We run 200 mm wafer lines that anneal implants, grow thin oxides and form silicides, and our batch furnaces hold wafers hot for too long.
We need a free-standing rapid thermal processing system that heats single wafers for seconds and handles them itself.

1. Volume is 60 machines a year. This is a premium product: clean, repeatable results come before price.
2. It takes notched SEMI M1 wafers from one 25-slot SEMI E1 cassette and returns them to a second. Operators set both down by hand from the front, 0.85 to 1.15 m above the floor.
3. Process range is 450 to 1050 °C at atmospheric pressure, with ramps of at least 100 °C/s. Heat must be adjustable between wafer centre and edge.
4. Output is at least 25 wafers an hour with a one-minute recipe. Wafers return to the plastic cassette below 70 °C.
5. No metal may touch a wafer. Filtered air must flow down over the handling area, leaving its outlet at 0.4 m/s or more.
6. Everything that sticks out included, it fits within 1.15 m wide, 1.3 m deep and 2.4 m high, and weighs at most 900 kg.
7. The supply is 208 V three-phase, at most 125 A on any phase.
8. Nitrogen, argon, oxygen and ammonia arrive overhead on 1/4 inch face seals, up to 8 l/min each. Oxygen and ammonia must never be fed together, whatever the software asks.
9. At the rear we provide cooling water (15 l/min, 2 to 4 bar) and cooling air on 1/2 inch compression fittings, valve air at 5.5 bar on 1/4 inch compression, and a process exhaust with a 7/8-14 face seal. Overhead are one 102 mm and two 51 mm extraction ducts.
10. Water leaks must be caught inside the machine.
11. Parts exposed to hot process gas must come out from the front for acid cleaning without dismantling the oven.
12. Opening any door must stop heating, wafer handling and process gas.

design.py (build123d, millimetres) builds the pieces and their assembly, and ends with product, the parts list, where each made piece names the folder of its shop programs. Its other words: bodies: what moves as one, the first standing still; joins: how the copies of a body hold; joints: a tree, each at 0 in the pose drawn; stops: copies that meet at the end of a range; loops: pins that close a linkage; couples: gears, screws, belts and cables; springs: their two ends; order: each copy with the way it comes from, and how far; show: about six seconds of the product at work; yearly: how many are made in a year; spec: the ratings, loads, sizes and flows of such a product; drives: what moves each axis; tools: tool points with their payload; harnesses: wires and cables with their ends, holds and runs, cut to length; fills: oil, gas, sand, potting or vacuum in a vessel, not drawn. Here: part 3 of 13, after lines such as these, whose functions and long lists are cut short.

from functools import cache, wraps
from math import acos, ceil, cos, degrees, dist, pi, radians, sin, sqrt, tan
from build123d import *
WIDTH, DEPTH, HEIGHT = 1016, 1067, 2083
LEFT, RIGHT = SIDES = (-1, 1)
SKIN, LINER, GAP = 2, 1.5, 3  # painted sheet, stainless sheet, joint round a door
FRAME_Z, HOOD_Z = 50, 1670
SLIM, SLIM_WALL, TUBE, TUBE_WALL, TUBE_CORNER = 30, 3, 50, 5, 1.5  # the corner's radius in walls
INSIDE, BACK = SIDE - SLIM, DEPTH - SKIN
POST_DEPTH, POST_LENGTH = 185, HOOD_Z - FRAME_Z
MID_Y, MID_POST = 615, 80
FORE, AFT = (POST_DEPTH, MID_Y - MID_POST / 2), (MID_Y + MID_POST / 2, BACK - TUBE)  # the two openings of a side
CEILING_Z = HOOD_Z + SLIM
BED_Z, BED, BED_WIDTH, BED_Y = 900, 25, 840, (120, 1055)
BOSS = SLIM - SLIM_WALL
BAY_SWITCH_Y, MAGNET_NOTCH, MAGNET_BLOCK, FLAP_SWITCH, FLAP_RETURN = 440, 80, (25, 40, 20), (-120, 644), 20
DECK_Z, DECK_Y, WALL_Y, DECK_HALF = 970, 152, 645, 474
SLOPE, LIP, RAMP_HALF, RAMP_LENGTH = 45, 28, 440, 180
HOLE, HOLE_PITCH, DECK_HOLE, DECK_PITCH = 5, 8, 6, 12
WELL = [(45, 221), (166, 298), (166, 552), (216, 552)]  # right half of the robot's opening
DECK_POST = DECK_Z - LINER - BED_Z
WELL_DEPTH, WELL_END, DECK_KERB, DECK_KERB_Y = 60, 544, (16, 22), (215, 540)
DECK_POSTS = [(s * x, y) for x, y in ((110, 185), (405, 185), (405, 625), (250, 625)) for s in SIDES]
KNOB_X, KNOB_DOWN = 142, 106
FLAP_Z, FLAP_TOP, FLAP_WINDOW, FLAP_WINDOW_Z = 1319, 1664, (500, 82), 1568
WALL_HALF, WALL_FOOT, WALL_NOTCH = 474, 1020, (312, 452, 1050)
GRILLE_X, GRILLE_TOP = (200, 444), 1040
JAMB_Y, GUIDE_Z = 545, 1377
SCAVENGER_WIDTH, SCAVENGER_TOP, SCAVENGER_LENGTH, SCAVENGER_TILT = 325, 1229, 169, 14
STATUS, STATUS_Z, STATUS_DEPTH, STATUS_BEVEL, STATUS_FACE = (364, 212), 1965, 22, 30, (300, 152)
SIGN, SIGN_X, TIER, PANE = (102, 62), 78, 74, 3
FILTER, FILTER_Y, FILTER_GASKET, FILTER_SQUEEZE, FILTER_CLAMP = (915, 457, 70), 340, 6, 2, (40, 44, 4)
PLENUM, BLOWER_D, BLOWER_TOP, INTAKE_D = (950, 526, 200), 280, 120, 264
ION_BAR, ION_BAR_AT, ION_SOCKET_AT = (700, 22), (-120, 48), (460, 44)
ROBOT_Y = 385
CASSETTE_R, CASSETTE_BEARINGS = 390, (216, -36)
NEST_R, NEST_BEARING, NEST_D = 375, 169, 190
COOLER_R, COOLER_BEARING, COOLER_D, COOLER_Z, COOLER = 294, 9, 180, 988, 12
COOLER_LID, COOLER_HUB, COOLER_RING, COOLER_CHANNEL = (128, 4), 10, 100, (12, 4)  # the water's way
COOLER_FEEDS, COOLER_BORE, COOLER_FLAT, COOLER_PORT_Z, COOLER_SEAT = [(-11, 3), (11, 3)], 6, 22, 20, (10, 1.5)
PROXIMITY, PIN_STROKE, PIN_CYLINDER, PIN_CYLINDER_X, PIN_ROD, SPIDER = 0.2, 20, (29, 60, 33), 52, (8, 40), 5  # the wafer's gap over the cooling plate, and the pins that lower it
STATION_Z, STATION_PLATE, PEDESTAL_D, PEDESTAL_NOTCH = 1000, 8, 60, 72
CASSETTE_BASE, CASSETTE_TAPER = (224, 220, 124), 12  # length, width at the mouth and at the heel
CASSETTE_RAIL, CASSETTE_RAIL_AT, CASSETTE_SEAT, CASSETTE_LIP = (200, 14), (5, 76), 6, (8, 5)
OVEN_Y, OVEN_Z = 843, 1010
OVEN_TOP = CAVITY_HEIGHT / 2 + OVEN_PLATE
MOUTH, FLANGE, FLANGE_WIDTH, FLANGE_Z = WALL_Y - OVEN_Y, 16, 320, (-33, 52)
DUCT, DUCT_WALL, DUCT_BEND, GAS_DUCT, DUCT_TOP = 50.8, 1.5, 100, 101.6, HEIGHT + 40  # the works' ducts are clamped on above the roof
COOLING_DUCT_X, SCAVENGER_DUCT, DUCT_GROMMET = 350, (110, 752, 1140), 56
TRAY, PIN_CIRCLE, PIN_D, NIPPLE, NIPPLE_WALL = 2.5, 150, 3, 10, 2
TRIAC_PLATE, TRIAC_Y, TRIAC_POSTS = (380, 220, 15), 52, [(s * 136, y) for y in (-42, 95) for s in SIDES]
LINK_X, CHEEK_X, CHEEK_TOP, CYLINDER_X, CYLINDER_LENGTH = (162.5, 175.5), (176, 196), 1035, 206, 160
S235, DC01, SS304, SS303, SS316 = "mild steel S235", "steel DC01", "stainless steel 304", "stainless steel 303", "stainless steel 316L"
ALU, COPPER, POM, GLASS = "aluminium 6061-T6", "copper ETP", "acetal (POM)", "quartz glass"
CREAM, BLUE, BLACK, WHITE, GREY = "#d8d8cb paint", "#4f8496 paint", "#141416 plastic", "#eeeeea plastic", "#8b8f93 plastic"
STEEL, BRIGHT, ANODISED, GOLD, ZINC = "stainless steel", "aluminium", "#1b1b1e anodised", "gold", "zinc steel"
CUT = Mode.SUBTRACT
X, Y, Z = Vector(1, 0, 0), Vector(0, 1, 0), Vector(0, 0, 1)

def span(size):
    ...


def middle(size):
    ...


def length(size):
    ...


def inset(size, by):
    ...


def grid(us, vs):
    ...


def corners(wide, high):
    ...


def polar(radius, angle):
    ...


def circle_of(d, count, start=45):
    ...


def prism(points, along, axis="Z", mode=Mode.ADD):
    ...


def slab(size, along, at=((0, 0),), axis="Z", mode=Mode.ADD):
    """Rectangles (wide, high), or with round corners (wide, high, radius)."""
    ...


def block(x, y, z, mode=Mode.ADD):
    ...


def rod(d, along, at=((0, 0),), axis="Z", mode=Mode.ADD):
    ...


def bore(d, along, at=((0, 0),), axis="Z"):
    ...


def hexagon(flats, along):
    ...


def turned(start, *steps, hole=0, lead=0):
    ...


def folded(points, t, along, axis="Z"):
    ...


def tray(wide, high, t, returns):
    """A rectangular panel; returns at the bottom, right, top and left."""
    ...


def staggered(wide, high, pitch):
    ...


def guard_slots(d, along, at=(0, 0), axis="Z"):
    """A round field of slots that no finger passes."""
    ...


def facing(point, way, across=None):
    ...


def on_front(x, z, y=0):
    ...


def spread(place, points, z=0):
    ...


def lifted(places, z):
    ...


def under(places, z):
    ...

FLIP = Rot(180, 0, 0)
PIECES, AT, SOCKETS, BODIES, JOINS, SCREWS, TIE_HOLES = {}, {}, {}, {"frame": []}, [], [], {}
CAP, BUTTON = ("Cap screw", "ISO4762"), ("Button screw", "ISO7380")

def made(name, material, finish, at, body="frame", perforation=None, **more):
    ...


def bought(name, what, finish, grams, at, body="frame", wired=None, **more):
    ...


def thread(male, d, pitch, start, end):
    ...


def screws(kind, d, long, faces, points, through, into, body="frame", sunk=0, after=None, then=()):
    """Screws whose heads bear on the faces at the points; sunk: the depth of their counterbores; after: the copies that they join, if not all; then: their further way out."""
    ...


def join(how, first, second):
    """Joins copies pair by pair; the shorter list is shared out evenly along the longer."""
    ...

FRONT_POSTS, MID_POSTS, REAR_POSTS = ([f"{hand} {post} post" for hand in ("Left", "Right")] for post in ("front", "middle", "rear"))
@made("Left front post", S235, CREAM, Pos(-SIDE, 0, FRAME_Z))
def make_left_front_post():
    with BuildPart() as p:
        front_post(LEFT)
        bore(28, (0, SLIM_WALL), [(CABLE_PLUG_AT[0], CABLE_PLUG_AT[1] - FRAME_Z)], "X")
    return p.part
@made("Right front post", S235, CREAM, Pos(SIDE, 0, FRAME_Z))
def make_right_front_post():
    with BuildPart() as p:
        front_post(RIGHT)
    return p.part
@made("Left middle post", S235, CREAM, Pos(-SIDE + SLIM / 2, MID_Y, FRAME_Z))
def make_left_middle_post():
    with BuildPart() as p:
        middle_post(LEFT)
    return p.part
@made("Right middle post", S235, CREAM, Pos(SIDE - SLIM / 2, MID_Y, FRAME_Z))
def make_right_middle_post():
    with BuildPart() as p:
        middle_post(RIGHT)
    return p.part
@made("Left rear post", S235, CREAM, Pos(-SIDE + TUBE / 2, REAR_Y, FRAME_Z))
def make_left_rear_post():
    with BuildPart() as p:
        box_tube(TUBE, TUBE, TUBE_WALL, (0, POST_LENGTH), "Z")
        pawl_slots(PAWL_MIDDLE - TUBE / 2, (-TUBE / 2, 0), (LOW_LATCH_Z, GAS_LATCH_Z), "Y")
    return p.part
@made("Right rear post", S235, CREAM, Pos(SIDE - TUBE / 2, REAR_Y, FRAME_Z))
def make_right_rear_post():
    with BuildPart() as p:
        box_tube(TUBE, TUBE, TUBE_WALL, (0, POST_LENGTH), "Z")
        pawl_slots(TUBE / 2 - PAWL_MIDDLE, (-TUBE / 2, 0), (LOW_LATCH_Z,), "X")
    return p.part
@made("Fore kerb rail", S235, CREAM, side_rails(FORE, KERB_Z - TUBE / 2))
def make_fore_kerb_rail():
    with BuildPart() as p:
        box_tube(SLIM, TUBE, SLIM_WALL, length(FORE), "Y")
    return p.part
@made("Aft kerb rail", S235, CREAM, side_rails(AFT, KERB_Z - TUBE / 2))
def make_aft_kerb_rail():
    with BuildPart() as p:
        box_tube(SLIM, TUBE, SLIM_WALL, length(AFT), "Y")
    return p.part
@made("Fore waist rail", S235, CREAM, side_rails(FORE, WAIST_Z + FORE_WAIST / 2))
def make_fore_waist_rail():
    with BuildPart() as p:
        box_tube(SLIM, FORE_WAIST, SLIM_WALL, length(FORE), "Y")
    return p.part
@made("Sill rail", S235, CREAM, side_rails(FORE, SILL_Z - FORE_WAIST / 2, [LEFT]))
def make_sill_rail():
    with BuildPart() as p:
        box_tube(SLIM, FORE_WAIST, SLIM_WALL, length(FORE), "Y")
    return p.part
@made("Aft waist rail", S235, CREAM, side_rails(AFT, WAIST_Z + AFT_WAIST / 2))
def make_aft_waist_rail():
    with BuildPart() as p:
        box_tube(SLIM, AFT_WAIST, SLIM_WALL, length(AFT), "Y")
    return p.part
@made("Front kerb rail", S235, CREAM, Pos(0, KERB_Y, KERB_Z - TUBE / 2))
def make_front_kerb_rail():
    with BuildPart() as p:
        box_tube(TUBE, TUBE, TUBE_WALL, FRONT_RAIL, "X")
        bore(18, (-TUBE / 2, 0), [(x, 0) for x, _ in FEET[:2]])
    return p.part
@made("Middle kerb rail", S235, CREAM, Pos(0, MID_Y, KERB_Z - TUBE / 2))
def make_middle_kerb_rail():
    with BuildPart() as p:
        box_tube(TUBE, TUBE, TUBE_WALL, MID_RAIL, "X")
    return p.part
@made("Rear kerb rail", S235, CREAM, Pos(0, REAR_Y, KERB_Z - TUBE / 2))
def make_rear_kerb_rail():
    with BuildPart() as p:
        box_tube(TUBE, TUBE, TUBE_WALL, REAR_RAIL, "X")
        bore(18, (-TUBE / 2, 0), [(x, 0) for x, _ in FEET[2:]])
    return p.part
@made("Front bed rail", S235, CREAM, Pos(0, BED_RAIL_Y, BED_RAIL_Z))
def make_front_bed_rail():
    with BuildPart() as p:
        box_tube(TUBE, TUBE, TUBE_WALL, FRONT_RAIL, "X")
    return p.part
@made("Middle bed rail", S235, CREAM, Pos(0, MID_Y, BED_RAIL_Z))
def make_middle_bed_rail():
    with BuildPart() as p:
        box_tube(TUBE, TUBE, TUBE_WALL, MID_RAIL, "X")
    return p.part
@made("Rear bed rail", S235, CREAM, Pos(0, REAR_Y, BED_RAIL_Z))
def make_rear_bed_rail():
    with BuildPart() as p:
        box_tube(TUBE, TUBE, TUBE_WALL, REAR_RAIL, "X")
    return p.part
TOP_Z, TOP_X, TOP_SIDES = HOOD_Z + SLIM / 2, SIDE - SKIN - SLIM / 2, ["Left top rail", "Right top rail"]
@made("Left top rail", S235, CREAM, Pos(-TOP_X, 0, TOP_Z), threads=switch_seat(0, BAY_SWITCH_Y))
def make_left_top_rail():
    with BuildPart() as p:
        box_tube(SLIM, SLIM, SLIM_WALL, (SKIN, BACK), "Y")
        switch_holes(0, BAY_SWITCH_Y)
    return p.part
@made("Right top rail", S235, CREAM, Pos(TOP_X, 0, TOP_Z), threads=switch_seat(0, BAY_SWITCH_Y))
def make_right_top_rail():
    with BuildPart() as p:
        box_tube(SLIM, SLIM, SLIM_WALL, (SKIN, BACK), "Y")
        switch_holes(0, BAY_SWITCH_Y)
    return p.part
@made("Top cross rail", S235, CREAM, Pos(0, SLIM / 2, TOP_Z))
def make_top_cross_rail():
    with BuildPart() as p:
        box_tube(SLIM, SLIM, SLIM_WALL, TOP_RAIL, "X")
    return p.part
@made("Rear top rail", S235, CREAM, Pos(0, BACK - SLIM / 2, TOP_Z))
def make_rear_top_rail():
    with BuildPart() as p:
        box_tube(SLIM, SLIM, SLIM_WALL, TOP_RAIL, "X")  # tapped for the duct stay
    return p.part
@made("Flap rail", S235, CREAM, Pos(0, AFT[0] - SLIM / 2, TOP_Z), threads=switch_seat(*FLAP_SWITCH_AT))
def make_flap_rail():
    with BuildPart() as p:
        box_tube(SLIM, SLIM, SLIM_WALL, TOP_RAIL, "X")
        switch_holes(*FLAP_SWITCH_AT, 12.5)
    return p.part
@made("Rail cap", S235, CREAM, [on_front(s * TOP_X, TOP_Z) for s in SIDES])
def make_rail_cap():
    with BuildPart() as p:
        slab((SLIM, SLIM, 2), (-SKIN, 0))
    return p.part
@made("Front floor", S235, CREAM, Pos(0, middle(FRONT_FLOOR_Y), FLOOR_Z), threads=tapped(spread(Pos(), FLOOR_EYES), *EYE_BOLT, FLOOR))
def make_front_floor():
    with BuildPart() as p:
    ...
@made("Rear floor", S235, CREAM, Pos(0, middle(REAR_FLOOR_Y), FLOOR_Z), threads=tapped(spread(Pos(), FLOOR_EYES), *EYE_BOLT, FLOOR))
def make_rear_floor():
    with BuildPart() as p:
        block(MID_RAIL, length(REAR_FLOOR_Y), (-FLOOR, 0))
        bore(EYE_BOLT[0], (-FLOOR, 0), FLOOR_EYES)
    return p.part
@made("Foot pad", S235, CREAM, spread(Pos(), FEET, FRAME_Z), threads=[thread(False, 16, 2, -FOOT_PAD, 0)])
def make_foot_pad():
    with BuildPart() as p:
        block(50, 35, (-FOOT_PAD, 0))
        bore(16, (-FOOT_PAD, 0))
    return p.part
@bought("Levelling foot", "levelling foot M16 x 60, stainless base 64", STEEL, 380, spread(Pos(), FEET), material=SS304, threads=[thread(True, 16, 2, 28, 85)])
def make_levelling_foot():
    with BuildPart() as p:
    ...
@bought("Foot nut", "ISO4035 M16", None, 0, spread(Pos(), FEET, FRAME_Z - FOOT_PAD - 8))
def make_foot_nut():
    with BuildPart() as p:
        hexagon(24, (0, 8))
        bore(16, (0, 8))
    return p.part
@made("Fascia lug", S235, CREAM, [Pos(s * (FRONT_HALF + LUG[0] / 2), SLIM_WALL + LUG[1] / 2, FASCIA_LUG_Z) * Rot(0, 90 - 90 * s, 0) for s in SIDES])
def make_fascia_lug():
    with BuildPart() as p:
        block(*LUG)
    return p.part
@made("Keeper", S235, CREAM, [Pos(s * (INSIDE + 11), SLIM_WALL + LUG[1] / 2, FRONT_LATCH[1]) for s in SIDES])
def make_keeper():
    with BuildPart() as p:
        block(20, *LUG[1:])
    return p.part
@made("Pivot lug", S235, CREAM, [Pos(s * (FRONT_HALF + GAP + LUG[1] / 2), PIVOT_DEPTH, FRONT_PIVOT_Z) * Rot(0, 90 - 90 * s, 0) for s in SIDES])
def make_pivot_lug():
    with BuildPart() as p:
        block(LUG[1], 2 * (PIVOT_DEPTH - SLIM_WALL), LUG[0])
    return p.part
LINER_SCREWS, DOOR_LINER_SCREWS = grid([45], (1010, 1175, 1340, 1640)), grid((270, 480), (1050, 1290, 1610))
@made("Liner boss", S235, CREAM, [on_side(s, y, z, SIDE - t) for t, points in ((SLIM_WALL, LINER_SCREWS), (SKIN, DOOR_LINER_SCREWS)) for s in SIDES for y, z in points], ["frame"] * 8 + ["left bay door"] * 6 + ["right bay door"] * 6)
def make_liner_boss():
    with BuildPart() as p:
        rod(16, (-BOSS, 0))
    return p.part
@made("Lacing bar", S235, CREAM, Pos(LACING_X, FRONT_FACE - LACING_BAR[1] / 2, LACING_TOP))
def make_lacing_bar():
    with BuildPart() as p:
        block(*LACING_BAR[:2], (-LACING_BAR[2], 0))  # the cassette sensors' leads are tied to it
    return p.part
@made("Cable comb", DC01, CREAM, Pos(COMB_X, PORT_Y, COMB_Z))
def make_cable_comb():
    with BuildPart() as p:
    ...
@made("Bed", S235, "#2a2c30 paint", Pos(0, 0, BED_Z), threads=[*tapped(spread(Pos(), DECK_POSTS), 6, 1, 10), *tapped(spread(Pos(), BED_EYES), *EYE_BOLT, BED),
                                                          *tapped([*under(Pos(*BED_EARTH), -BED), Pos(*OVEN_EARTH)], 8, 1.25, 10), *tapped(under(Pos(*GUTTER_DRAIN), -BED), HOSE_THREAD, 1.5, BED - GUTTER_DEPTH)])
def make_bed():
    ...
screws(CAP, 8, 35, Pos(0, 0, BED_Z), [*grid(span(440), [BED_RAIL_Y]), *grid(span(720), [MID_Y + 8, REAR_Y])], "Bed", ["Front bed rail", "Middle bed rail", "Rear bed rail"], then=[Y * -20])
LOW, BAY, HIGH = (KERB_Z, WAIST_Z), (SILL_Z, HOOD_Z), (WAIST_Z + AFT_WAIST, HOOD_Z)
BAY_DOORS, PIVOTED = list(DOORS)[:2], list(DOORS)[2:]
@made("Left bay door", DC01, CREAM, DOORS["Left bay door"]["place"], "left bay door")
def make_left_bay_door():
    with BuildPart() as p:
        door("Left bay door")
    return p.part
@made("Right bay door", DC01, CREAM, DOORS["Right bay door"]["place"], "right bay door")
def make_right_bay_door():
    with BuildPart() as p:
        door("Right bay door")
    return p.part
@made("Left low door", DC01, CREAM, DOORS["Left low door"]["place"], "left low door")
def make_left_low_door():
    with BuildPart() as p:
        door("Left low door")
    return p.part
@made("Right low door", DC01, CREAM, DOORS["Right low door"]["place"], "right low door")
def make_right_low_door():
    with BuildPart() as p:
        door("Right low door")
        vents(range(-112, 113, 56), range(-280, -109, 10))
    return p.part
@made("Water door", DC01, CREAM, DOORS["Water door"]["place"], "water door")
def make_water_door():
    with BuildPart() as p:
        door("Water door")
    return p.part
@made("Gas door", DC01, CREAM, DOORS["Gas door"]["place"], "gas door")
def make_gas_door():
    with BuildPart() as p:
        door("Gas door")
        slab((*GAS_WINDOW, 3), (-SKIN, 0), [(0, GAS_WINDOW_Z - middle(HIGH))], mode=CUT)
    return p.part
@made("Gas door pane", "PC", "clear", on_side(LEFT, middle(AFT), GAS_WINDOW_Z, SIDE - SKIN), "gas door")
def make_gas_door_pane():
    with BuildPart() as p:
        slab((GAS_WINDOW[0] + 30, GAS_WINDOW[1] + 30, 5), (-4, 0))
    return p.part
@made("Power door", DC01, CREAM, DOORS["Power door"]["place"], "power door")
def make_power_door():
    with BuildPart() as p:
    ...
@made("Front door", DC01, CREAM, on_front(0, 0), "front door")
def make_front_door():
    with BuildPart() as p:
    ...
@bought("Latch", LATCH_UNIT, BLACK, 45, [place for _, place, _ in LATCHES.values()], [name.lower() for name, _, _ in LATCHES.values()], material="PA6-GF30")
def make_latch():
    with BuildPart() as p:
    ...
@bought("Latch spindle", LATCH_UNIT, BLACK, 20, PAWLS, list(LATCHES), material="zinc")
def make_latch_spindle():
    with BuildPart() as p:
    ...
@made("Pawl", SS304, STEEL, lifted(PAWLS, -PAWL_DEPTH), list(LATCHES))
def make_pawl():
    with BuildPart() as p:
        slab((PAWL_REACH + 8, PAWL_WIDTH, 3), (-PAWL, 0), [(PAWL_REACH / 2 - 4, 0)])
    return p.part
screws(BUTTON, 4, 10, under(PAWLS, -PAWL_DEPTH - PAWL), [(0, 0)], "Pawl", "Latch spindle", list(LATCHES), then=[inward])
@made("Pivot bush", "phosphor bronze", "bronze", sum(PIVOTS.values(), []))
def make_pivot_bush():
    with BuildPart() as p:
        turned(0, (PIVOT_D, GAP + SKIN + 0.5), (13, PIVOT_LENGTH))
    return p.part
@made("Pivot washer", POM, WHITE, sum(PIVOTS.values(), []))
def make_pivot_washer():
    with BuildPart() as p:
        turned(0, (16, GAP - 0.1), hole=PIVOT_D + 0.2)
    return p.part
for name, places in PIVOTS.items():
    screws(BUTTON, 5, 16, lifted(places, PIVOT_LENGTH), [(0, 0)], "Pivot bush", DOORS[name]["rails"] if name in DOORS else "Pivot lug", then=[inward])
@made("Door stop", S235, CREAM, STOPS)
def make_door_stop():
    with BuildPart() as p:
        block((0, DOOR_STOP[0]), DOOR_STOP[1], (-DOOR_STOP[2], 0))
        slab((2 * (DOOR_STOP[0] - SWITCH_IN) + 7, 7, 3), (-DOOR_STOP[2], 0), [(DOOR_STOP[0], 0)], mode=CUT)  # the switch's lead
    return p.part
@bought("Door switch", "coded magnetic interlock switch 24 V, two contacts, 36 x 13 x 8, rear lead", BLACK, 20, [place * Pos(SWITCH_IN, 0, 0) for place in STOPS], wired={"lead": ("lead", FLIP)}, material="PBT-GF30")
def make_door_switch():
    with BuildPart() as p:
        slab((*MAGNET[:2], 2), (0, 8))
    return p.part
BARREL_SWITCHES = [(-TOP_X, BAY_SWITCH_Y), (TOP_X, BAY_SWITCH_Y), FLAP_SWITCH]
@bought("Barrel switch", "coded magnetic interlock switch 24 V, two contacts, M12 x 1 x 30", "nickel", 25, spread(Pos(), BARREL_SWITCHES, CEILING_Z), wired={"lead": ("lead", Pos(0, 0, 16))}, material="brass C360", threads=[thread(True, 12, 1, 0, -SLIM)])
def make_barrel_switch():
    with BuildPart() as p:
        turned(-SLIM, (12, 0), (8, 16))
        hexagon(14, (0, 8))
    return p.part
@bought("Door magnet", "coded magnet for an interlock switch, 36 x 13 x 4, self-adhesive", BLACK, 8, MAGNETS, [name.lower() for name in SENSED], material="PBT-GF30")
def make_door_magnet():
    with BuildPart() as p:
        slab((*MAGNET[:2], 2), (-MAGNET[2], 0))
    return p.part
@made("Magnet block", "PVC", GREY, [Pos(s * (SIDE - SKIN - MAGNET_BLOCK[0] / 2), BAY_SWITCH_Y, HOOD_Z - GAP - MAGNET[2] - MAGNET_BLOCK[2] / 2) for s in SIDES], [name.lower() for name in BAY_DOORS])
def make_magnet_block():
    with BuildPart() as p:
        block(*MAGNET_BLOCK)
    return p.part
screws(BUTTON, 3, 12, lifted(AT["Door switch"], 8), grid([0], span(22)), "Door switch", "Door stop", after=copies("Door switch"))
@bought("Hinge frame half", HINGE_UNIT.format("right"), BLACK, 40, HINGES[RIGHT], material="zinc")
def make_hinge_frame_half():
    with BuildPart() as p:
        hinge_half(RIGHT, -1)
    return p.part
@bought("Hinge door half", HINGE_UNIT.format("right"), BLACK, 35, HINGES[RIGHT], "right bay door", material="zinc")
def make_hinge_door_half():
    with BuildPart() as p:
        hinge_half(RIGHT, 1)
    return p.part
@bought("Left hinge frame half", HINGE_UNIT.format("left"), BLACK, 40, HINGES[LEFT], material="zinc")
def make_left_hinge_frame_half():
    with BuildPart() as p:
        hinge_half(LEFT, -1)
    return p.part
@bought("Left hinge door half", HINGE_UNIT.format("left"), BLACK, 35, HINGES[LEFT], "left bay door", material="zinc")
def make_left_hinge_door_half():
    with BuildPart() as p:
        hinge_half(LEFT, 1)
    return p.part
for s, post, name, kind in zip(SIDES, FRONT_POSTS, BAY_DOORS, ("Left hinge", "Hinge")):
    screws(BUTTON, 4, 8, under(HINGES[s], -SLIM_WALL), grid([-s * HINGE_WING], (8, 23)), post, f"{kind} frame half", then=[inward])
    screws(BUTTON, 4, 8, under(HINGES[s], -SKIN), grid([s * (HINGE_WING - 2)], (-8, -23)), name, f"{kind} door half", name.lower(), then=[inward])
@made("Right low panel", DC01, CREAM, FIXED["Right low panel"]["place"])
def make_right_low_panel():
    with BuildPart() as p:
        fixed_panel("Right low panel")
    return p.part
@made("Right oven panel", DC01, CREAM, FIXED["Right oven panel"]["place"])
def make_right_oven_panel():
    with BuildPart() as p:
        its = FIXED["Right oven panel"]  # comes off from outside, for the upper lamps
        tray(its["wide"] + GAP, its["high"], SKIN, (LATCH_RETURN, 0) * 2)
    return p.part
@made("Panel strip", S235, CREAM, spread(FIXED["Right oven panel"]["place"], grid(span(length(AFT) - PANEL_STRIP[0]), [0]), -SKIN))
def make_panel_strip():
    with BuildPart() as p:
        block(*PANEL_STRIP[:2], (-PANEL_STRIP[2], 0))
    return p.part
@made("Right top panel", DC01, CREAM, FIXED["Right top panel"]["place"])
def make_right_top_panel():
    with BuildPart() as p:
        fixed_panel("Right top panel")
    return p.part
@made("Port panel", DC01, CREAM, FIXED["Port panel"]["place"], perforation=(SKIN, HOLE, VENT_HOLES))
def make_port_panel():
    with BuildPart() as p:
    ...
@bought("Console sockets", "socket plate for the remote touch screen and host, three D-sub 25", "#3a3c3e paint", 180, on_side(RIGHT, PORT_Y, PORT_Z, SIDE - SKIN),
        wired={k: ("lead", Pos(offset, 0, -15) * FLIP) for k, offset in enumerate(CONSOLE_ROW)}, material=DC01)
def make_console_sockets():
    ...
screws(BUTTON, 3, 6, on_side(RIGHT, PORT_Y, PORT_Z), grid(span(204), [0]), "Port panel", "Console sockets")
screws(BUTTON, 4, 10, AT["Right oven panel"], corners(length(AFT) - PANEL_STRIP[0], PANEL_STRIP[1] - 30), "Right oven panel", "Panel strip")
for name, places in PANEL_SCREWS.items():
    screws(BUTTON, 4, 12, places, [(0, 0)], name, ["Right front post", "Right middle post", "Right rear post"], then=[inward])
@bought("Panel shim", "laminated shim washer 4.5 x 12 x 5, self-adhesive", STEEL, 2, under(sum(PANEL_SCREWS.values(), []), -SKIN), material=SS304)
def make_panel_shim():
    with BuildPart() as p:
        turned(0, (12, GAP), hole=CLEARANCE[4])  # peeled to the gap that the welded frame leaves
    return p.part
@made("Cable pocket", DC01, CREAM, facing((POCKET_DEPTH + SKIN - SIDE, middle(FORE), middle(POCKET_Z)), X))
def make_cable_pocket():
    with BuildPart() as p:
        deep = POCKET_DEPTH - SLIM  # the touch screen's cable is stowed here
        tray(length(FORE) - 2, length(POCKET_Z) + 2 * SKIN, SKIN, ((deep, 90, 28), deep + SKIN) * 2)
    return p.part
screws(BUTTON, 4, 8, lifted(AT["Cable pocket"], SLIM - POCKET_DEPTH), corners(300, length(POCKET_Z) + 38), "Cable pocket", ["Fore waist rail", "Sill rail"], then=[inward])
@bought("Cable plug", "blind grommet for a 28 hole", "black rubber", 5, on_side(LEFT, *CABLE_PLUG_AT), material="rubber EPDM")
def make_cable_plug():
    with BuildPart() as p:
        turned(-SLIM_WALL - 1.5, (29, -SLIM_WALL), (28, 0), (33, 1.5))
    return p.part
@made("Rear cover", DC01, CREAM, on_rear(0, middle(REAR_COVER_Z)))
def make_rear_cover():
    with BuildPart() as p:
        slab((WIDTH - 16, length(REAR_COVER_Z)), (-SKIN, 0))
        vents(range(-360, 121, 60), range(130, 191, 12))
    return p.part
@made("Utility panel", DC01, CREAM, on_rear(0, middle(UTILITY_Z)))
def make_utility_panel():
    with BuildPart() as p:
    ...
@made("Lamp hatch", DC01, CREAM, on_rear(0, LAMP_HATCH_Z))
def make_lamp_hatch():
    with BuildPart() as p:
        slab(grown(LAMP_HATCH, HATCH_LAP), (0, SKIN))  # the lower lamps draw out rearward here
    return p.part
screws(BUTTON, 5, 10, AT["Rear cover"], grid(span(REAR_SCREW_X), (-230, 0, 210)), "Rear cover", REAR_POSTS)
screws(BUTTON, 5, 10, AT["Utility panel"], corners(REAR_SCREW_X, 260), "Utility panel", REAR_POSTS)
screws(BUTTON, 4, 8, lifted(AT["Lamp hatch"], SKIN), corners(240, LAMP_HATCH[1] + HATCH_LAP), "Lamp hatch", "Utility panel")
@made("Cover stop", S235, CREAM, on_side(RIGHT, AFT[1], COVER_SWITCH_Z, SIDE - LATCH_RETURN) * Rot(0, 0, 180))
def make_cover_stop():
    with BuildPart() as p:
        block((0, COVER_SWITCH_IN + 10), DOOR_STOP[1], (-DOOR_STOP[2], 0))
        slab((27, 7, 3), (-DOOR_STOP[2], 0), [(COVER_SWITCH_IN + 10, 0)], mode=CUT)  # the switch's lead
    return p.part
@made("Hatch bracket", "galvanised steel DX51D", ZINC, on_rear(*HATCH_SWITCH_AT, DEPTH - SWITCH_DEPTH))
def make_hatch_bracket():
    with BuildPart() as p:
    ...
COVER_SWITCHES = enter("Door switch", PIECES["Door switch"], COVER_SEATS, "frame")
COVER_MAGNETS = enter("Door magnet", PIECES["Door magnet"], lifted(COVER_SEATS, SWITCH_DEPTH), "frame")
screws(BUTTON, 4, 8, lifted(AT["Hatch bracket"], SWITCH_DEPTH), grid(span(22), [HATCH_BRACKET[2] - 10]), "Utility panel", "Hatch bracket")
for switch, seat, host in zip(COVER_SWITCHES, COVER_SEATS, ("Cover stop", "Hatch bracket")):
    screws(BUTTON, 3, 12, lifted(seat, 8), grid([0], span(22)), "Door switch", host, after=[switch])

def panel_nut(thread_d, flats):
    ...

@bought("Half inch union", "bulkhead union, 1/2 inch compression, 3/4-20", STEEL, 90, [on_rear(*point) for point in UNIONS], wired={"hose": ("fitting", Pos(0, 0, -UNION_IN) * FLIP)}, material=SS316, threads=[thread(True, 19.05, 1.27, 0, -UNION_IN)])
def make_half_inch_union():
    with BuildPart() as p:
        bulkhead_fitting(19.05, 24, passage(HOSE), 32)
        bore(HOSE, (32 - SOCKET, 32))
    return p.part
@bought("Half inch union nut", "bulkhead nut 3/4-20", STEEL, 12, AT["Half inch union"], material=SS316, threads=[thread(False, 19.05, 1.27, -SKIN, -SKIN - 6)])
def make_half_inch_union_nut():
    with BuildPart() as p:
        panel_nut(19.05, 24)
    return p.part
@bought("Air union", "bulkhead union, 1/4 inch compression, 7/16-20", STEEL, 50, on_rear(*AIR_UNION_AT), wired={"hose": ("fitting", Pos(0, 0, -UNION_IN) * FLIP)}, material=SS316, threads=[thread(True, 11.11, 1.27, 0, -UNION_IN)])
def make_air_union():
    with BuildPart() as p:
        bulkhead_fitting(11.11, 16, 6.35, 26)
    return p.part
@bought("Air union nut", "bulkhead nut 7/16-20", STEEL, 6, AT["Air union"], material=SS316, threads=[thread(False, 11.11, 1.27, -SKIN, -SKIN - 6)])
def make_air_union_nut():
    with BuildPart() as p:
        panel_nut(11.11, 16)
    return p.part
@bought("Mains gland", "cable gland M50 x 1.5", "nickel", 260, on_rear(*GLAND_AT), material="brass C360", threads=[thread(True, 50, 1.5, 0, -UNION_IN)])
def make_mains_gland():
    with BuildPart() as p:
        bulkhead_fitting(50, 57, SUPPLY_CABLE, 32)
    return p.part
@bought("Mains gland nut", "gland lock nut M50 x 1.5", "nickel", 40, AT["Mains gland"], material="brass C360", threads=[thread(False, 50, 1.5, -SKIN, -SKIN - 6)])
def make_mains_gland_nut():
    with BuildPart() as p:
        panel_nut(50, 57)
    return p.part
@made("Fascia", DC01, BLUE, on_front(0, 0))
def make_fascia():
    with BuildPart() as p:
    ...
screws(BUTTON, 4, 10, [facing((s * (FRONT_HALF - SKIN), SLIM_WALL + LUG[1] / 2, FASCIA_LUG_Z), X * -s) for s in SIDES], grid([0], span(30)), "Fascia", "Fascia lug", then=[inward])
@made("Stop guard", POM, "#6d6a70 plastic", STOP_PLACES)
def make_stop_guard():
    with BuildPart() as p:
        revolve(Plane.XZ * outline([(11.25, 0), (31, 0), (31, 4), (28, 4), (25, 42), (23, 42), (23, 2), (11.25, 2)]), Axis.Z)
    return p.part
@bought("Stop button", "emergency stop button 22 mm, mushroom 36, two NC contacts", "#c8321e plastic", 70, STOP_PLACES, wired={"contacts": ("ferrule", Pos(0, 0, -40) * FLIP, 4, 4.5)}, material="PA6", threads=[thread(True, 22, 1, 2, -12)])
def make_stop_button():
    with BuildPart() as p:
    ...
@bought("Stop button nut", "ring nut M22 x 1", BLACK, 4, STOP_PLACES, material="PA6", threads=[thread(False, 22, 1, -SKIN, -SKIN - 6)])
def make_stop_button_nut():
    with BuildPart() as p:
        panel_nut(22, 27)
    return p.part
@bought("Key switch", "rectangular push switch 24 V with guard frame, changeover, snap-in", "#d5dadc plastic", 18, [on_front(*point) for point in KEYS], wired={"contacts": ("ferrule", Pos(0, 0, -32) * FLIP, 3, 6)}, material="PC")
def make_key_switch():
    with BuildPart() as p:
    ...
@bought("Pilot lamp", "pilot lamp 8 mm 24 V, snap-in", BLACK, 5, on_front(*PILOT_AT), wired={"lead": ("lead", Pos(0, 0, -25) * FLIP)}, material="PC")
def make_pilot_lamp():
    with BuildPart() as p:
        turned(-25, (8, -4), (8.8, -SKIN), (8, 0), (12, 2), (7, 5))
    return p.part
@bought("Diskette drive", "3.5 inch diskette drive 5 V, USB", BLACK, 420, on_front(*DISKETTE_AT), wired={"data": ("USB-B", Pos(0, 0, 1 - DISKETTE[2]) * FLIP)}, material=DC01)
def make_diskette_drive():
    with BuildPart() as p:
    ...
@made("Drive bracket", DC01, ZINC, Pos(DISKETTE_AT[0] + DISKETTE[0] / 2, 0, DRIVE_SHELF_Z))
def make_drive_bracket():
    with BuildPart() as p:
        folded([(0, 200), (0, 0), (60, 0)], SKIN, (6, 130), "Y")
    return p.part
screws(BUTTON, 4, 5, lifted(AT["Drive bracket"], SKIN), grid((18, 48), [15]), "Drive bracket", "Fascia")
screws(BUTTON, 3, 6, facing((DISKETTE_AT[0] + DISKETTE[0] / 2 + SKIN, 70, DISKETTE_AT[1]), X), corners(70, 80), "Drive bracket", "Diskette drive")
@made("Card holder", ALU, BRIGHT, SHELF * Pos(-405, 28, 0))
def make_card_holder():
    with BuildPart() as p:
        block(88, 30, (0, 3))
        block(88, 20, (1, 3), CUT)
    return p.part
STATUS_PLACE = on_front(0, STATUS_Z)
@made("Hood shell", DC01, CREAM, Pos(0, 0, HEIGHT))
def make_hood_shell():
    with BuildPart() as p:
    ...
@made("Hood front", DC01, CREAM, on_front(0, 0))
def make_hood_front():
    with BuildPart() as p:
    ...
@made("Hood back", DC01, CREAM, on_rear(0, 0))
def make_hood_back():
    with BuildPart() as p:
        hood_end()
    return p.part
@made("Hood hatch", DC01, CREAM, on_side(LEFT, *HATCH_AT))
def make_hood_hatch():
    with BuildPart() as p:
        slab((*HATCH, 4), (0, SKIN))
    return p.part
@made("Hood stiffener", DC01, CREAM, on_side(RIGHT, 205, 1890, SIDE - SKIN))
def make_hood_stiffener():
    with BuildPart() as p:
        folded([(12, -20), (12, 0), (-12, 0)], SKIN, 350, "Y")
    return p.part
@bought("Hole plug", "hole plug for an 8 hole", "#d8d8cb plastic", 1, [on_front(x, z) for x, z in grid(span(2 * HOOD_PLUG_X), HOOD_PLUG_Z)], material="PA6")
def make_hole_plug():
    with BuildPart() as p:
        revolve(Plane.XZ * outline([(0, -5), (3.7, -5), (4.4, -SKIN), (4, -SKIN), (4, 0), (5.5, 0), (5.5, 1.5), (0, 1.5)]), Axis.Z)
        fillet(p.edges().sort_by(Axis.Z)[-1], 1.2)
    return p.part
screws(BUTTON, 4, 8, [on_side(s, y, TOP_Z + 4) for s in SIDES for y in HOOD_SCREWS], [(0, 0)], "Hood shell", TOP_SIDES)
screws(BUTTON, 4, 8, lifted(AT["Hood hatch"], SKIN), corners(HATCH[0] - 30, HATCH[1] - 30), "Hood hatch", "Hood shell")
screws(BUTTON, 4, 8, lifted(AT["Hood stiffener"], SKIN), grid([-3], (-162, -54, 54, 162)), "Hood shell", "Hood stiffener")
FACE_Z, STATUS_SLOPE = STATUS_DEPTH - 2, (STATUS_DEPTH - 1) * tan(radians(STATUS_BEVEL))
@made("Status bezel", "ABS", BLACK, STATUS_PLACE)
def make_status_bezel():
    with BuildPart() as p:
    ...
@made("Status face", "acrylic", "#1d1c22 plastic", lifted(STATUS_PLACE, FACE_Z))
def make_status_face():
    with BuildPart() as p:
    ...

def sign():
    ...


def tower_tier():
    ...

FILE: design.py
@bought("Red sign", "LED light tile 102 x 62, red, 24 V 2 W", "#a8282c plastic", 60, STATUS_PLACE * Pos(-SIGN_X, 0, FACE_Z), wired={"lead": ("lead", Pos(42, 0, -13) * FLIP)}, material="acrylic")
def make_red_sign():
    with BuildPart() as p:
        sign()
    return p.part


@bought("Green sign", "LED light tile 102 x 62, green, 24 V 2 W", "#1f8f62 plastic", 60, STATUS_PLACE * Pos(SIGN_X, 0, FACE_Z), wired={"lead": ("lead", Pos(-42, 0, -13) * FLIP)}, material="acrylic")
def make_green_sign():
    with BuildPart() as p:
        sign()
    return p.part


@bought("Red tower lamp", "wall signal tower tier 48, red, 24 V 3 W", "#9c3430 plastic", 90, lifted(STATUS_PLACE, FACE_Z), wired={"terminals": ("ferrule", Pos(0, TIER / 2, 0) * FLIP, 2, 4)}, material="PC")
def make_red_tower_lamp():
    with BuildPart() as p:
        tower_tier()
    return p.part


@bought("Green tower lamp", "wall signal tower tier 48, green, 24 V 3 W", "#245c34 plastic", 90, STATUS_PLACE * Pos(0, 0, FACE_Z) * Rot(0, 0, 180), wired=SOCKETS["Red tower lamp"], material="PC")
def make_green_tower_lamp():
    with BuildPart() as p:
        tower_tier()
    return p.part

join("glue", ["Red sign", "Green sign", "Status bezel"], "Status face")
screws(BUTTON, 3, 10, under(STATUS_PLACE, FACE_Z - PANE), grid([0], (-56, -18, 18, 56)), "Status face", ["Red tower lamp", "Green tower lamp"])
screws(BUTTON, 4, 10, under(STATUS_PLACE, -SKIN), corners(STATUS[0] - 44, STATUS[1] - 44), "Hood front", "Status bezel")

AIR = Pos(0, FILTER_Y, CEILING_Z + SKIN)
FILTER_MOUTH = (FILTER[0] - 40, FILTER[1] - 40, 5)
BLOWER_UNIT = "EC blower 250, external rotor motor, 208 V 170 W, 700 m3/h"


@made("Filter deck", DC01, CREAM, AIR)
def make_filter_deck():
    with BuildPart() as p:
        block(WIDTH - 16, (22 - FILTER_Y, AFT[0] - FILTER_Y), (-SKIN, 0))
        slab((FILTER[0] + 1, FILTER[1] + 1), (-SKIN, 0), mode=CUT)  # the filter is changed from the bay
        bore(16.5, (-SKIN, 0), [(ION_SOCKET_AT[0], ION_SOCKET_AT[1] - FILTER_Y)])
        slab((30, 30), (-SKIN, 0), [(x, y - FILTER_Y) for x, y in BARREL_SWITCHES], mode=CUT)
    return p.part


@made("Filter gasket", "foam", "#303030 foam", lifted(AIR, FILTER[2] - SKIN))
def make_filter_gasket():
    with BuildPart() as p:
        slab(FILTER[:2], (0, FILTER_GASKET))
        slab(FILTER_MOUTH, (0, FILTER_GASKET), mode=CUT)
    return p.part


@bought("ULPA filter", "ULPA filter U15, 915 x 457 x 70, aluminium frame", "#c9cdc4 paint", 6500, lifted(AIR, -SKIN), material=ALU)
def make_ulpa_filter():
    with BuildPart() as p:
        slab(FILTER[:2], (0, FILTER[2]))
        chamfer(p.edges().group_by(Axis.Z)[-1], 2)
        for face in ((0, 4), (FILTER[2] - 4, FILTER[2])):
            slab(FILTER_MOUTH, face, mode=CUT)
    return p.part


@made("Filter clamp", S235, CREAM, [AIR * Pos(x, s * FILTER[1] / 2, -SKIN) * Rot(0, 0, 90 + 90 * s) * FLIP for x in span(600) for s in SIDES])
def make_filter_clamp():
    with BuildPart() as p:
        slab((*FILTER_CLAMP[:2], 4), (0, FILTER_CLAMP[2]), [(0, 12)])
    return p.part


@made("Filter seat", DC01, ZINC, lifted(AIR, FILTER[2] - SKIN + FILTER_GASKET - FILTER_SQUEEZE))
def make_filter_seat():
    with BuildPart() as p:
        block(PLENUM[0] - 2 * SKIN, PLENUM[1] - 2 * SKIN, (0, SKIN))
        slab(FILTER_MOUTH, (0, SKIN), mode=CUT)
    return p.part


@made("Plenum", DC01, ZINC, lifted(AIR, PLENUM[2]))
def make_plenum():
    with BuildPart() as p:
        tray(*PLENUM[:2], SKIN, ((PLENUM[2] - SKIN, 90, 20), PLENUM[2]) * 2)
        bore(250, (-SKIN, 0))
    return p.part


@bought("Blower case", BLOWER_UNIT, ZINC, 4200, lifted(AIR, PLENUM[2]), wired={"lead": ("lead", facing((-BLOWER_D / 2, 0, 40), -X))}, material=DC01)
def make_blower_case():
    with BuildPart() as p:
        slab((320, 320, 10), (0, 4))
        rod(BLOWER_D, (4, BLOWER_TOP))
        bore(BLOWER_D - 6, (0, BLOWER_TOP - 4))
        guard_slots(230, (BLOWER_TOP - 4, BLOWER_TOP))
        block(24, 240, (BLOWER_TOP - 4, BLOWER_TOP))
        rod(70, (40, BLOWER_TOP))
    return p.part


@bought("Blower wheel", BLOWER_UNIT, BLACK, 1500, lifted(AIR, PLENUM[2]), "blower wheel", material="PA6-GF30")
def make_blower_wheel():
    with BuildPart() as p:
        turned(24, (250, 28), (92, 90))
        bore(70.2, (39.9, 90))
        with Locations((0, 0, 64)), PolarLocations(98, 7):
            Box(56, 3, 72, rotation=(0, 0, 50))
    return p.part


@made("Intake gasket", "foam", "#303030 foam", lifted(AIR, PLENUM[2] + BLOWER_TOP))
def make_intake_gasket():
    with BuildPart() as p:
        turned(0, (BLOWER_D, FILTER_GASKET), hole=INTAKE_D - 20)
    return p.part


@made("Intake collar", DC01, CREAM, lifted(AT["Intake gasket"], FILTER_GASKET - FILTER_SQUEEZE))
def make_intake_collar():
    with BuildPart() as p:
        turned(0, (INTAKE_D, HEIGHT - SKIN - AT["Intake collar"][0].position.Z), hole=INTAKE_D - 2 * SKIN)  # the blower draws room air only, and none from behind the oven
    return p.part


@bought("Ion bar", "ionising bar 24 V, 700 long, eight emitters", "#c9cdc4 plastic", 700, Pos(*ION_BAR_AT, CEILING_Z), material="ABS")
def make_ion_bar():
    with BuildPart() as p:
        block(*ION_BAR, (-ION_BAR[1], 0))
        rod(8, (-27, -22), grid(range(-315, 316, 90), [0]))
    return p.part


@bought("Ion bar socket", "panel socket M12, 4 pins, M16 x 1.5", "nickel", 12, under(Pos(*ION_SOCKET_AT), CEILING_Z), wired={"lead": ("lead", Pos(0, 0, -10) * FLIP)}, material="brass C360", threads=[thread(True, 16, 1.5, 0, -10)])
def make_ion_bar_socket():
    with BuildPart() as p:
        turned(-10, (16, 0), (12, 12), hole=4)
        hexagon(19, (0, 3))
    return p.part


@bought("Socket nut", "lock nut M16 x 1.5", "nickel", 5, AT["Ion bar socket"], material="brass C360", threads=[thread(False, 16, 1.5, -SKIN, -SKIN - 6)])
def make_socket_nut():
    with BuildPart() as p:
        panel_nut(16, 19)
    return p.part


screws(BUTTON, 4, 8, AIR, grid(span(2 * TOP_X), (-280, 30, 280)), "Filter deck", TOP_SIDES)
join("glue", "Filter gasket", "ULPA filter")
join("weld", ["Filter seat", "Intake collar"], ["Plenum", "Hood shell"])  # tight all round
join("glue", "Intake gasket", "Blower case")
screws(BUTTON, 4, 12, lifted(AT["Filter clamp"], FILTER_CLAMP[2]), [(0, 12)], "Filter clamp", "Filter deck")
screws(BUTTON, 4, 8, lifted(AIR, SKIN), grid((-420, -140, 140, 420), span(PLENUM[1] + 24)), "Plenum", "Filter deck")
screws(BUTTON, 4, 8, lifted(AIR, PLENUM[2] + 4), corners(280, 280), "Blower case", "Plenum")
screws(BUTTON, 4, 10, lifted(AT["Ion bar"], SKIN), grid(span(640), [-4]), "Filter deck", "Ion bar")
# ======== Handling bay
ROBOT = Pos(0, ROBOT_Y, 0)
SLANT = Pos(0, DECK_Y, DECK_Z) * Rot(SLOPE, 0, 0)  # y runs up the ramp


def station(radius, bearing, z):
    """x points away from the robot."""
    return ROBOT * Rot(0, 0, bearing) * Pos(radius, 0, z)


CASSETTES = [station(CASSETTE_R, bearing, STATION_Z) for bearing in CASSETTE_BEARINGS]
NEST, COOLING = station(NEST_R, NEST_BEARING, STATION_Z), station(COOLER_R, COOLER_BEARING, COOLER_Z)
CASSETTE_X = span(2 * CASSETTES[1].position.X)
LINER_Z = (DECK_Z - 155, HOOD_Z - 2)


@bought("Spacer post", "round spacer 16 x 68.5, M6 stud and M4 hole", STEEL, 105, spread(Pos(), DECK_POSTS, BED_Z) + spread(Pos(0, OVEN_Y, OVEN_Z), TRIAC_POSTS, OVEN_TOP), material=SS303, threads=[thread(True, 6, 1, 0, -8)])
def make_spacer_post():
    with BuildPart() as p:
        turned(-8, (6, 0), (16, DECK_POST))
    return p.part


@made("Deck", SS304, STEEL, Pos(0, 0, DECK_Z), perforation=(LINER, DECK_HOLE, staggered(2 * RAMP_HALF, (DECK_Y + 16, WALL_Y - 30), DECK_PITCH)))
def make_deck():
    with BuildPart() as p:
        drop = LIP * sin(radians(SLOPE))
        folded([(WALL_Y, 0), (DECK_Y, 0), (DECK_Y - drop, -drop)], LINER, 2 * DECK_HALF, "X")
        half = [*WELL, (WELL[-1][0], WALL_Y)]
        prism(half + [(-x, y) for x, y in half[::-1]], (-LINER, 0), mode=CUT)
        slab((PEDESTAL_NOTCH, PEDESTAL_NOTCH), (-LIP, 0), grid(CASSETTE_X, [CASSETTES[1].position.Y]), mode=CUT)
        for place, gap in ((NEST, 2), (COOLING, 10)):
            bore(PEDESTAL_D + 2 * gap, (-LINER, 0), [tuple(place.position)[:2]])
        bore(8, (-LINER, 0), [tuple(place.position)[:2] for place in spread(COOLING, LIFT_PINS)])
    return p.part


@made("Well liner", SS304, STEEL, Pos(0, 0, DECK_Z - LINER))
def make_well_liner():
    with BuildPart() as p:
        half = [*WELL[:2], (WELL[1][0], WELL_END)]
        folded([*half[::-1], *((-x, y) for x, y in half)], LINER, (-WELL_DEPTH, 0))
    return p.part


@made("Deck kerb", SS304, STEEL, [Pos(s * DECK_HALF, middle(DECK_KERB_Y), DECK_Z) * Rot(0, 0, 90 - 90 * s) for s in SIDES])
def make_deck_kerb():
    with BuildPart() as p:
        folded([(-DECK_KERB[0], 0), (0, 0), (0, DECK_KERB[1])], LINER, length(DECK_KERB_Y), "Y")
    return p.part


@made("Ramp", SS304, STEEL, lifted(SLANT, -LINER), perforation=(LINER, HOLE, staggered(2 * RAMP_HALF, (14 - RAMP_LENGTH, -LIP), HOLE_PITCH)))
def make_ramp():
    with BuildPart() as p:
        block(2 * RAMP_HALF + 40, (-RAMP_LENGTH, -3), (-LINER, 0))
        slab((PEDESTAL_NOTCH, 100), (-LINER, 0), grid(CASSETTE_X, [0]), mode=CUT)
    return p.part


@made("Ramp cheek", SS304, STEEL, [Pos(s * middle((RAMP_HALF, DECK_HALF)), DECK_Y, DECK_Z) for s in SIDES])
def make_ramp_cheek():
    with BuildPart() as p:
        folded([polar(16 - RAMP_LENGTH, SLOPE), (0, 0), (60, 0)], LINER, DECK_HALF - RAMP_HALF, "X")
    return p.part


@made("Ramp knob", POM, WHITE, spread(SLANT, grid(span(2 * KNOB_X), [-KNOB_DOWN]), -LINER))
def make_ramp_knob():
    with BuildPart() as p:
        turned(0, (29, 3), (25, 16))
        fillet(p.edges().sort_by(Axis.Z)[-1], 2)
    return p.part


join("weld", "Well liner", "Deck")  # TIG stitches from below
screws(BUTTON, 3, 6, lifted(AT["Deck kerb"], LINER), grid([-10], span(250)), "Deck kerb", "Deck")
screws(BUTTON, 4, 8, AT["Deck"], DECK_POSTS, "Deck", "Spacer post")
screws(BUTTON, 3, 6, SLANT, grid((-400, -262, -140, 0, 140, 262, 400), [-LIP / 2]), "Deck", "Ramp")
screws(BUTTON, 3, 6, lifted(AT["Ramp cheek"], LINER), grid([0], (15, 48)), "Ramp cheek", "Deck")
screws(BUTTON, 4, 10, under(AT["Ramp knob"], -LINER), [(0, 0)], "Ramp", "Ramp knob")


def jamb(s):
    folded([(0, JAMB_Y - WALL_Y), (0, 2 * LINER), (s * (GRILLE_X[1] + 1 - INSIDE), 2 * LINER)][::s], LINER, (0, LINER_Z[1] - DECK_Z))


@made("Post liner", SS304, STEEL, [Pos(s * (INSIDE - LINER / 2), 0, 0) for s in SIDES])
def make_post_liner():
    with BuildPart() as p:
        prism([(1, LINER_Z[0]), (30, LINER_Z[0]), (DECK_Y, DECK_Z - 20), (POST_DEPTH, DECK_Z - 20), (POST_DEPTH, LINER_Z[1]), (1, LINER_Z[1])], LINER, "X")
    return p.part


@made("Door liner", SS304, STEEL, [Pos(s * (INSIDE + 0.5), middle(FORE), middle(BAY)) for s in SIDES], [name.lower() for name in BAY_DOORS])
def make_door_liner():
    with BuildPart() as p:
        block(SLIM - SKIN - BOSS, length(FORE) - 2 * GAP, length(BAY) - 2 * GAP)
    return p.part


@made("Left jamb", SS304, STEEL, Pos(-INSIDE, WALL_Y, DECK_Z))
def make_left_jamb():
    with BuildPart() as p:
        jamb(LEFT)
    return p.part


@made("Right jamb", SS304, STEEL, Pos(INSIDE, WALL_Y, DECK_Z))
def make_right_jamb():
    with BuildPart() as p:
        jamb(RIGHT)
    return p.part


@made("Window guide", "aluminium 6063-T6", "#c4ccd6 paint", [facing((s * (INSIDE - LINER), 12, middle((GUIDE_Z, LINER_Z[1]))), X * -s) for s in SIDES])
def make_window_guide():
    with BuildPart() as p:
        block(15, LINER_Z[1] - GUIDE_Z, (0, 15))  # the optional front window is not fitted
        block(11, LINER_Z[1] - GUIDE_Z, (2, 15), CUT)
    return p.part


screws(BUTTON, 4, 8, [facing((s * (INSIDE - LINER), y, z), X * -s) for s in SIDES for y, z in LINER_SCREWS], [(0, 0)], "Post liner", "Liner boss")
screws(BUTTON, 4, 8, [facing((s * INSIDE, y, z), X * -s) for s in SIDES for y, z in DOOR_LINER_SCREWS], [(0, 0)], "Door liner", "Liner boss", [name.lower() for name in BAY_DOORS for _ in DOOR_LINER_SCREWS])
screws(BUTTON, 4, 8, [facing((s * (INSIDE - LINER), MID_Y, z), X * -s) for s in SIDES for z in (1010, 1290, 1640)], [(0, 0)], ["Left jamb", "Right jamb"], MID_POSTS)
screws(BUTTON, 3, 6, lifted(AT["Window guide"], 2), grid([0], span(220)), "Window guide", "Post liner", then=[30])

WALL, FLAP_AXIS = on_front(0, 0, WALL_Y), on_front(0, FLAP_Z, WALL_Y - 3.2)
FLAP_UNIT, KNUCKLES = "stainless friction piano hinge 48 x 940, 8 N m", 40


def piano_leaf(s):
    long = 2 * WALL_HALF - 8
    block(long, (s * 3.4, s * 24), (-3.2, -1.7))
    for k in range(s > 0, KNUCKLES, 2):
        knuckle = inset((long * (k / KNUCKLES - 0.5), long * ((k + 1) / KNUCKLES - 0.5)), 0.1)
        rod(6, knuckle, axis="X")
        block(knuckle, (0, s * 4), (-3.2, -1.7))
    rod(3 + 0.1 * (s > 0), long, axis="X", mode=CUT if s > 0 else Mode.ADD)


@made("Bay wall", SS304, STEEL, WALL)
def make_bay_wall():
    with BuildPart() as p:
        block(2 * WALL_HALF, (WALL_FOOT, FLAP_Z - 2), (-LINER, 0))
        block(FLANGE_WIDTH + 3, (WALL_FOOT, OVEN_Z + FLANGE_Z[1] + 1.5), (-LINER, 0), CUT)
        block(2 * CHEEK_X[1] + 4, (WALL_FOOT, CHEEK_TOP + 2), (-LINER, 0), CUT)
        block(WALL_NOTCH[:2], (WALL_FOOT, WALL_NOTCH[2]), (-LINER, 0), CUT)
        block((WALL_NOTCH[1], WALL_HALF), (WALL_FOOT - 22, WALL_FOOT), (-LINER, 0))
        bore(DUCT - 2 * DUCT_WALL, (-LINER, 0), [SCAVENGER_DUCT[::2]])
    return p.part


@made("Grille", SS304, STEEL, [on_front(s * middle(GRILLE_X), DECK_Z, WALL_Y + LINER) for s in SIDES], perforation=(LINER, HOLE, staggered(length(GRILLE_X) - 14, (7, WALL_FOOT - DECK_Z + 12), HOLE_PITCH)))
def make_grille():
    with BuildPart() as p:
        block(length(GRILLE_X), (0, GRILLE_TOP - DECK_Z), (-LINER, 0))
    return p.part


@made("Scavenger hood", SS304, STEEL, Pos(0, WALL_Y - 6, SCAVENGER_TOP) * Rot(90 - SCAVENGER_TILT, 0, 0))
def make_scavenger_hood():
    with BuildPart() as p:
        tray(SCAVENGER_WIDTH, (-SCAVENGER_LENGTH, 0), LINER, (0, 60) * 2)
        wall = [(y, (y * sin(radians(SCAVENGER_TILT)) - 6) / cos(radians(SCAVENGER_TILT))) for y in (0, -SCAVENGER_LENGTH)]
        prism([*wall, (-SCAVENGER_LENGTH, -60), (0, -60)], SCAVENGER_WIDTH, "X", CUT)
    return p.part


@made("Flap", SS304, STEEL, WALL, "flap")
def make_flap():
    with BuildPart() as p:
        tray(2 * WALL_HALF, (FLAP_Z + 2, FLAP_TOP), LINER, (0, 0, FLAP_RETURN, 0))
        slab((180, 8 * LINER), (-FLAP_RETURN, -4 * LINER), grid(span(2 * WALL_HALF), [FLAP_TOP]), mode=CUT)  # the return clears the cables to the hood
        slab((70, 8 * LINER), (-FLAP_RETURN, 0), grid(span(2 * WALL_HALF), [FLAP_TOP]), mode=CUT)  # the return passes between the jambs
        slab((*FLAP_WINDOW, 1), (-LINER, 0), [(0, FLAP_WINDOW_Z)], mode=CUT)
    return p.part


@made("Flap pane", "PC", "#75857c plastic", on_front(0, FLAP_WINDOW_Z, WALL_Y + LINER), "flap")
def make_flap_pane():
    with BuildPart() as p:
        slab((FLAP_WINDOW[0] + 30, FLAP_WINDOW[1] + 30, 5), (-3, 0))
    return p.part


@made("Flap knob", SS303, STEEL, on_front(0, FLAP_TOP - 14, WALL_Y), "flap")
def make_flap_knob():
    with BuildPart() as p:
        turned(0, (12, 8), (22, 14))
        chamfer(p.edges().sort_by(Axis.Z)[-1], 1)
    return p.part


@bought("Flap hinge wall leaf", FLAP_UNIT, STEEL, 360, FLAP_AXIS, material=SS304)
def make_flap_hinge_wall_leaf():
    with BuildPart() as p:
        piano_leaf(-1)
    return p.part


@bought("Flap hinge flap leaf", FLAP_UNIT, STEEL, 310, FLAP_AXIS, "flap", material=SS304)
def make_flap_hinge_flap_leaf():
    with BuildPart() as p:
        piano_leaf(1)
    return p.part


join("weld", "Scavenger hood", "Bay wall")  # TIG stitches
join("glue", "Flap pane", "Flap")  # acrylic foam tape
screws(BUTTON, 3, 6, WALL, grid(span(2 * WALL_HALF - 24), (1060, 1170, 1280)), "Bay wall", ["Left jamb", "Right jamb"])
screws(BUTTON, 3, 6, WALL, grid((-394, -250, 250), [GRILLE_TOP - 8]), "Bay wall", "Grille")
screws(BUTTON, 3, 6, lifted(WALL, LINER), grid([113 * k for k in range(-3, 4)], [FLAP_Z - 15]), "Flap hinge wall leaf", "Bay wall")
screws(BUTTON, 3, 6, lifted(WALL, LINER), grid((-436, -226, 0, 226, 436), [FLAP_Z + 15]), "Flap hinge flap leaf", "Flap", "flap")
screws(BUTTON, 4, 8, under(AT["Flap knob"], -LINER), [(0, 0)], "Flap", "Flap knob", "flap")


# ======== Stations
GUIDE_RAILS = {s: Pos(CASSETTE_RAIL_AT[0], s * CASSETTE_RAIL_AT[1]) * Rot(0, 0, -s * CASSETTE_TAPER) for s in SIDES}
GUIDES = {RIGHT: "Cassette guide", LEFT: "Left cassette guide"}
LOW_PEDESTAL, PEDESTAL_SCREWS = COOLER_Z - COOLER - COOLER_HUB - BED_Z, circle_of(40, 3, 60)
COOLER_PORTS = [facing((x, COOLER_FLAT, COOLER_PORT_Z), Y) for x, _ in COOLER_FEEDS]
NEST_BLOCKS = [NEST * Rot(0, 0, angle) for angle in (0, 120, 240)]
LIFT_PINS, PIN_LIFT = circle_of(PIN_CIRCLE, 3, 0), station(COOLER_R + PIN_CYLINDER_X, COOLER_BEARING, BED_Z)
PIN_UNIT = "guided air cylinder 16 x 20, spring return, yoke on two guide rods, true to 0.1 degree, throttled port"


def on_bed(places):
    return [place * Pos(0, 0, BED_Z - place.position.Z) for place in places]


@made("Pedestal", ALU, ANODISED, on_bed([*CASSETTES, NEST]))
def make_pedestal():
    with BuildPart() as p:
        rod(PEDESTAL_D, (0, STATION_Z - STATION_PLATE - BED_Z))
        bore(10, (0, 58), PEDESTAL_SCREWS)  # relieves the screws' long holes
    return p.part
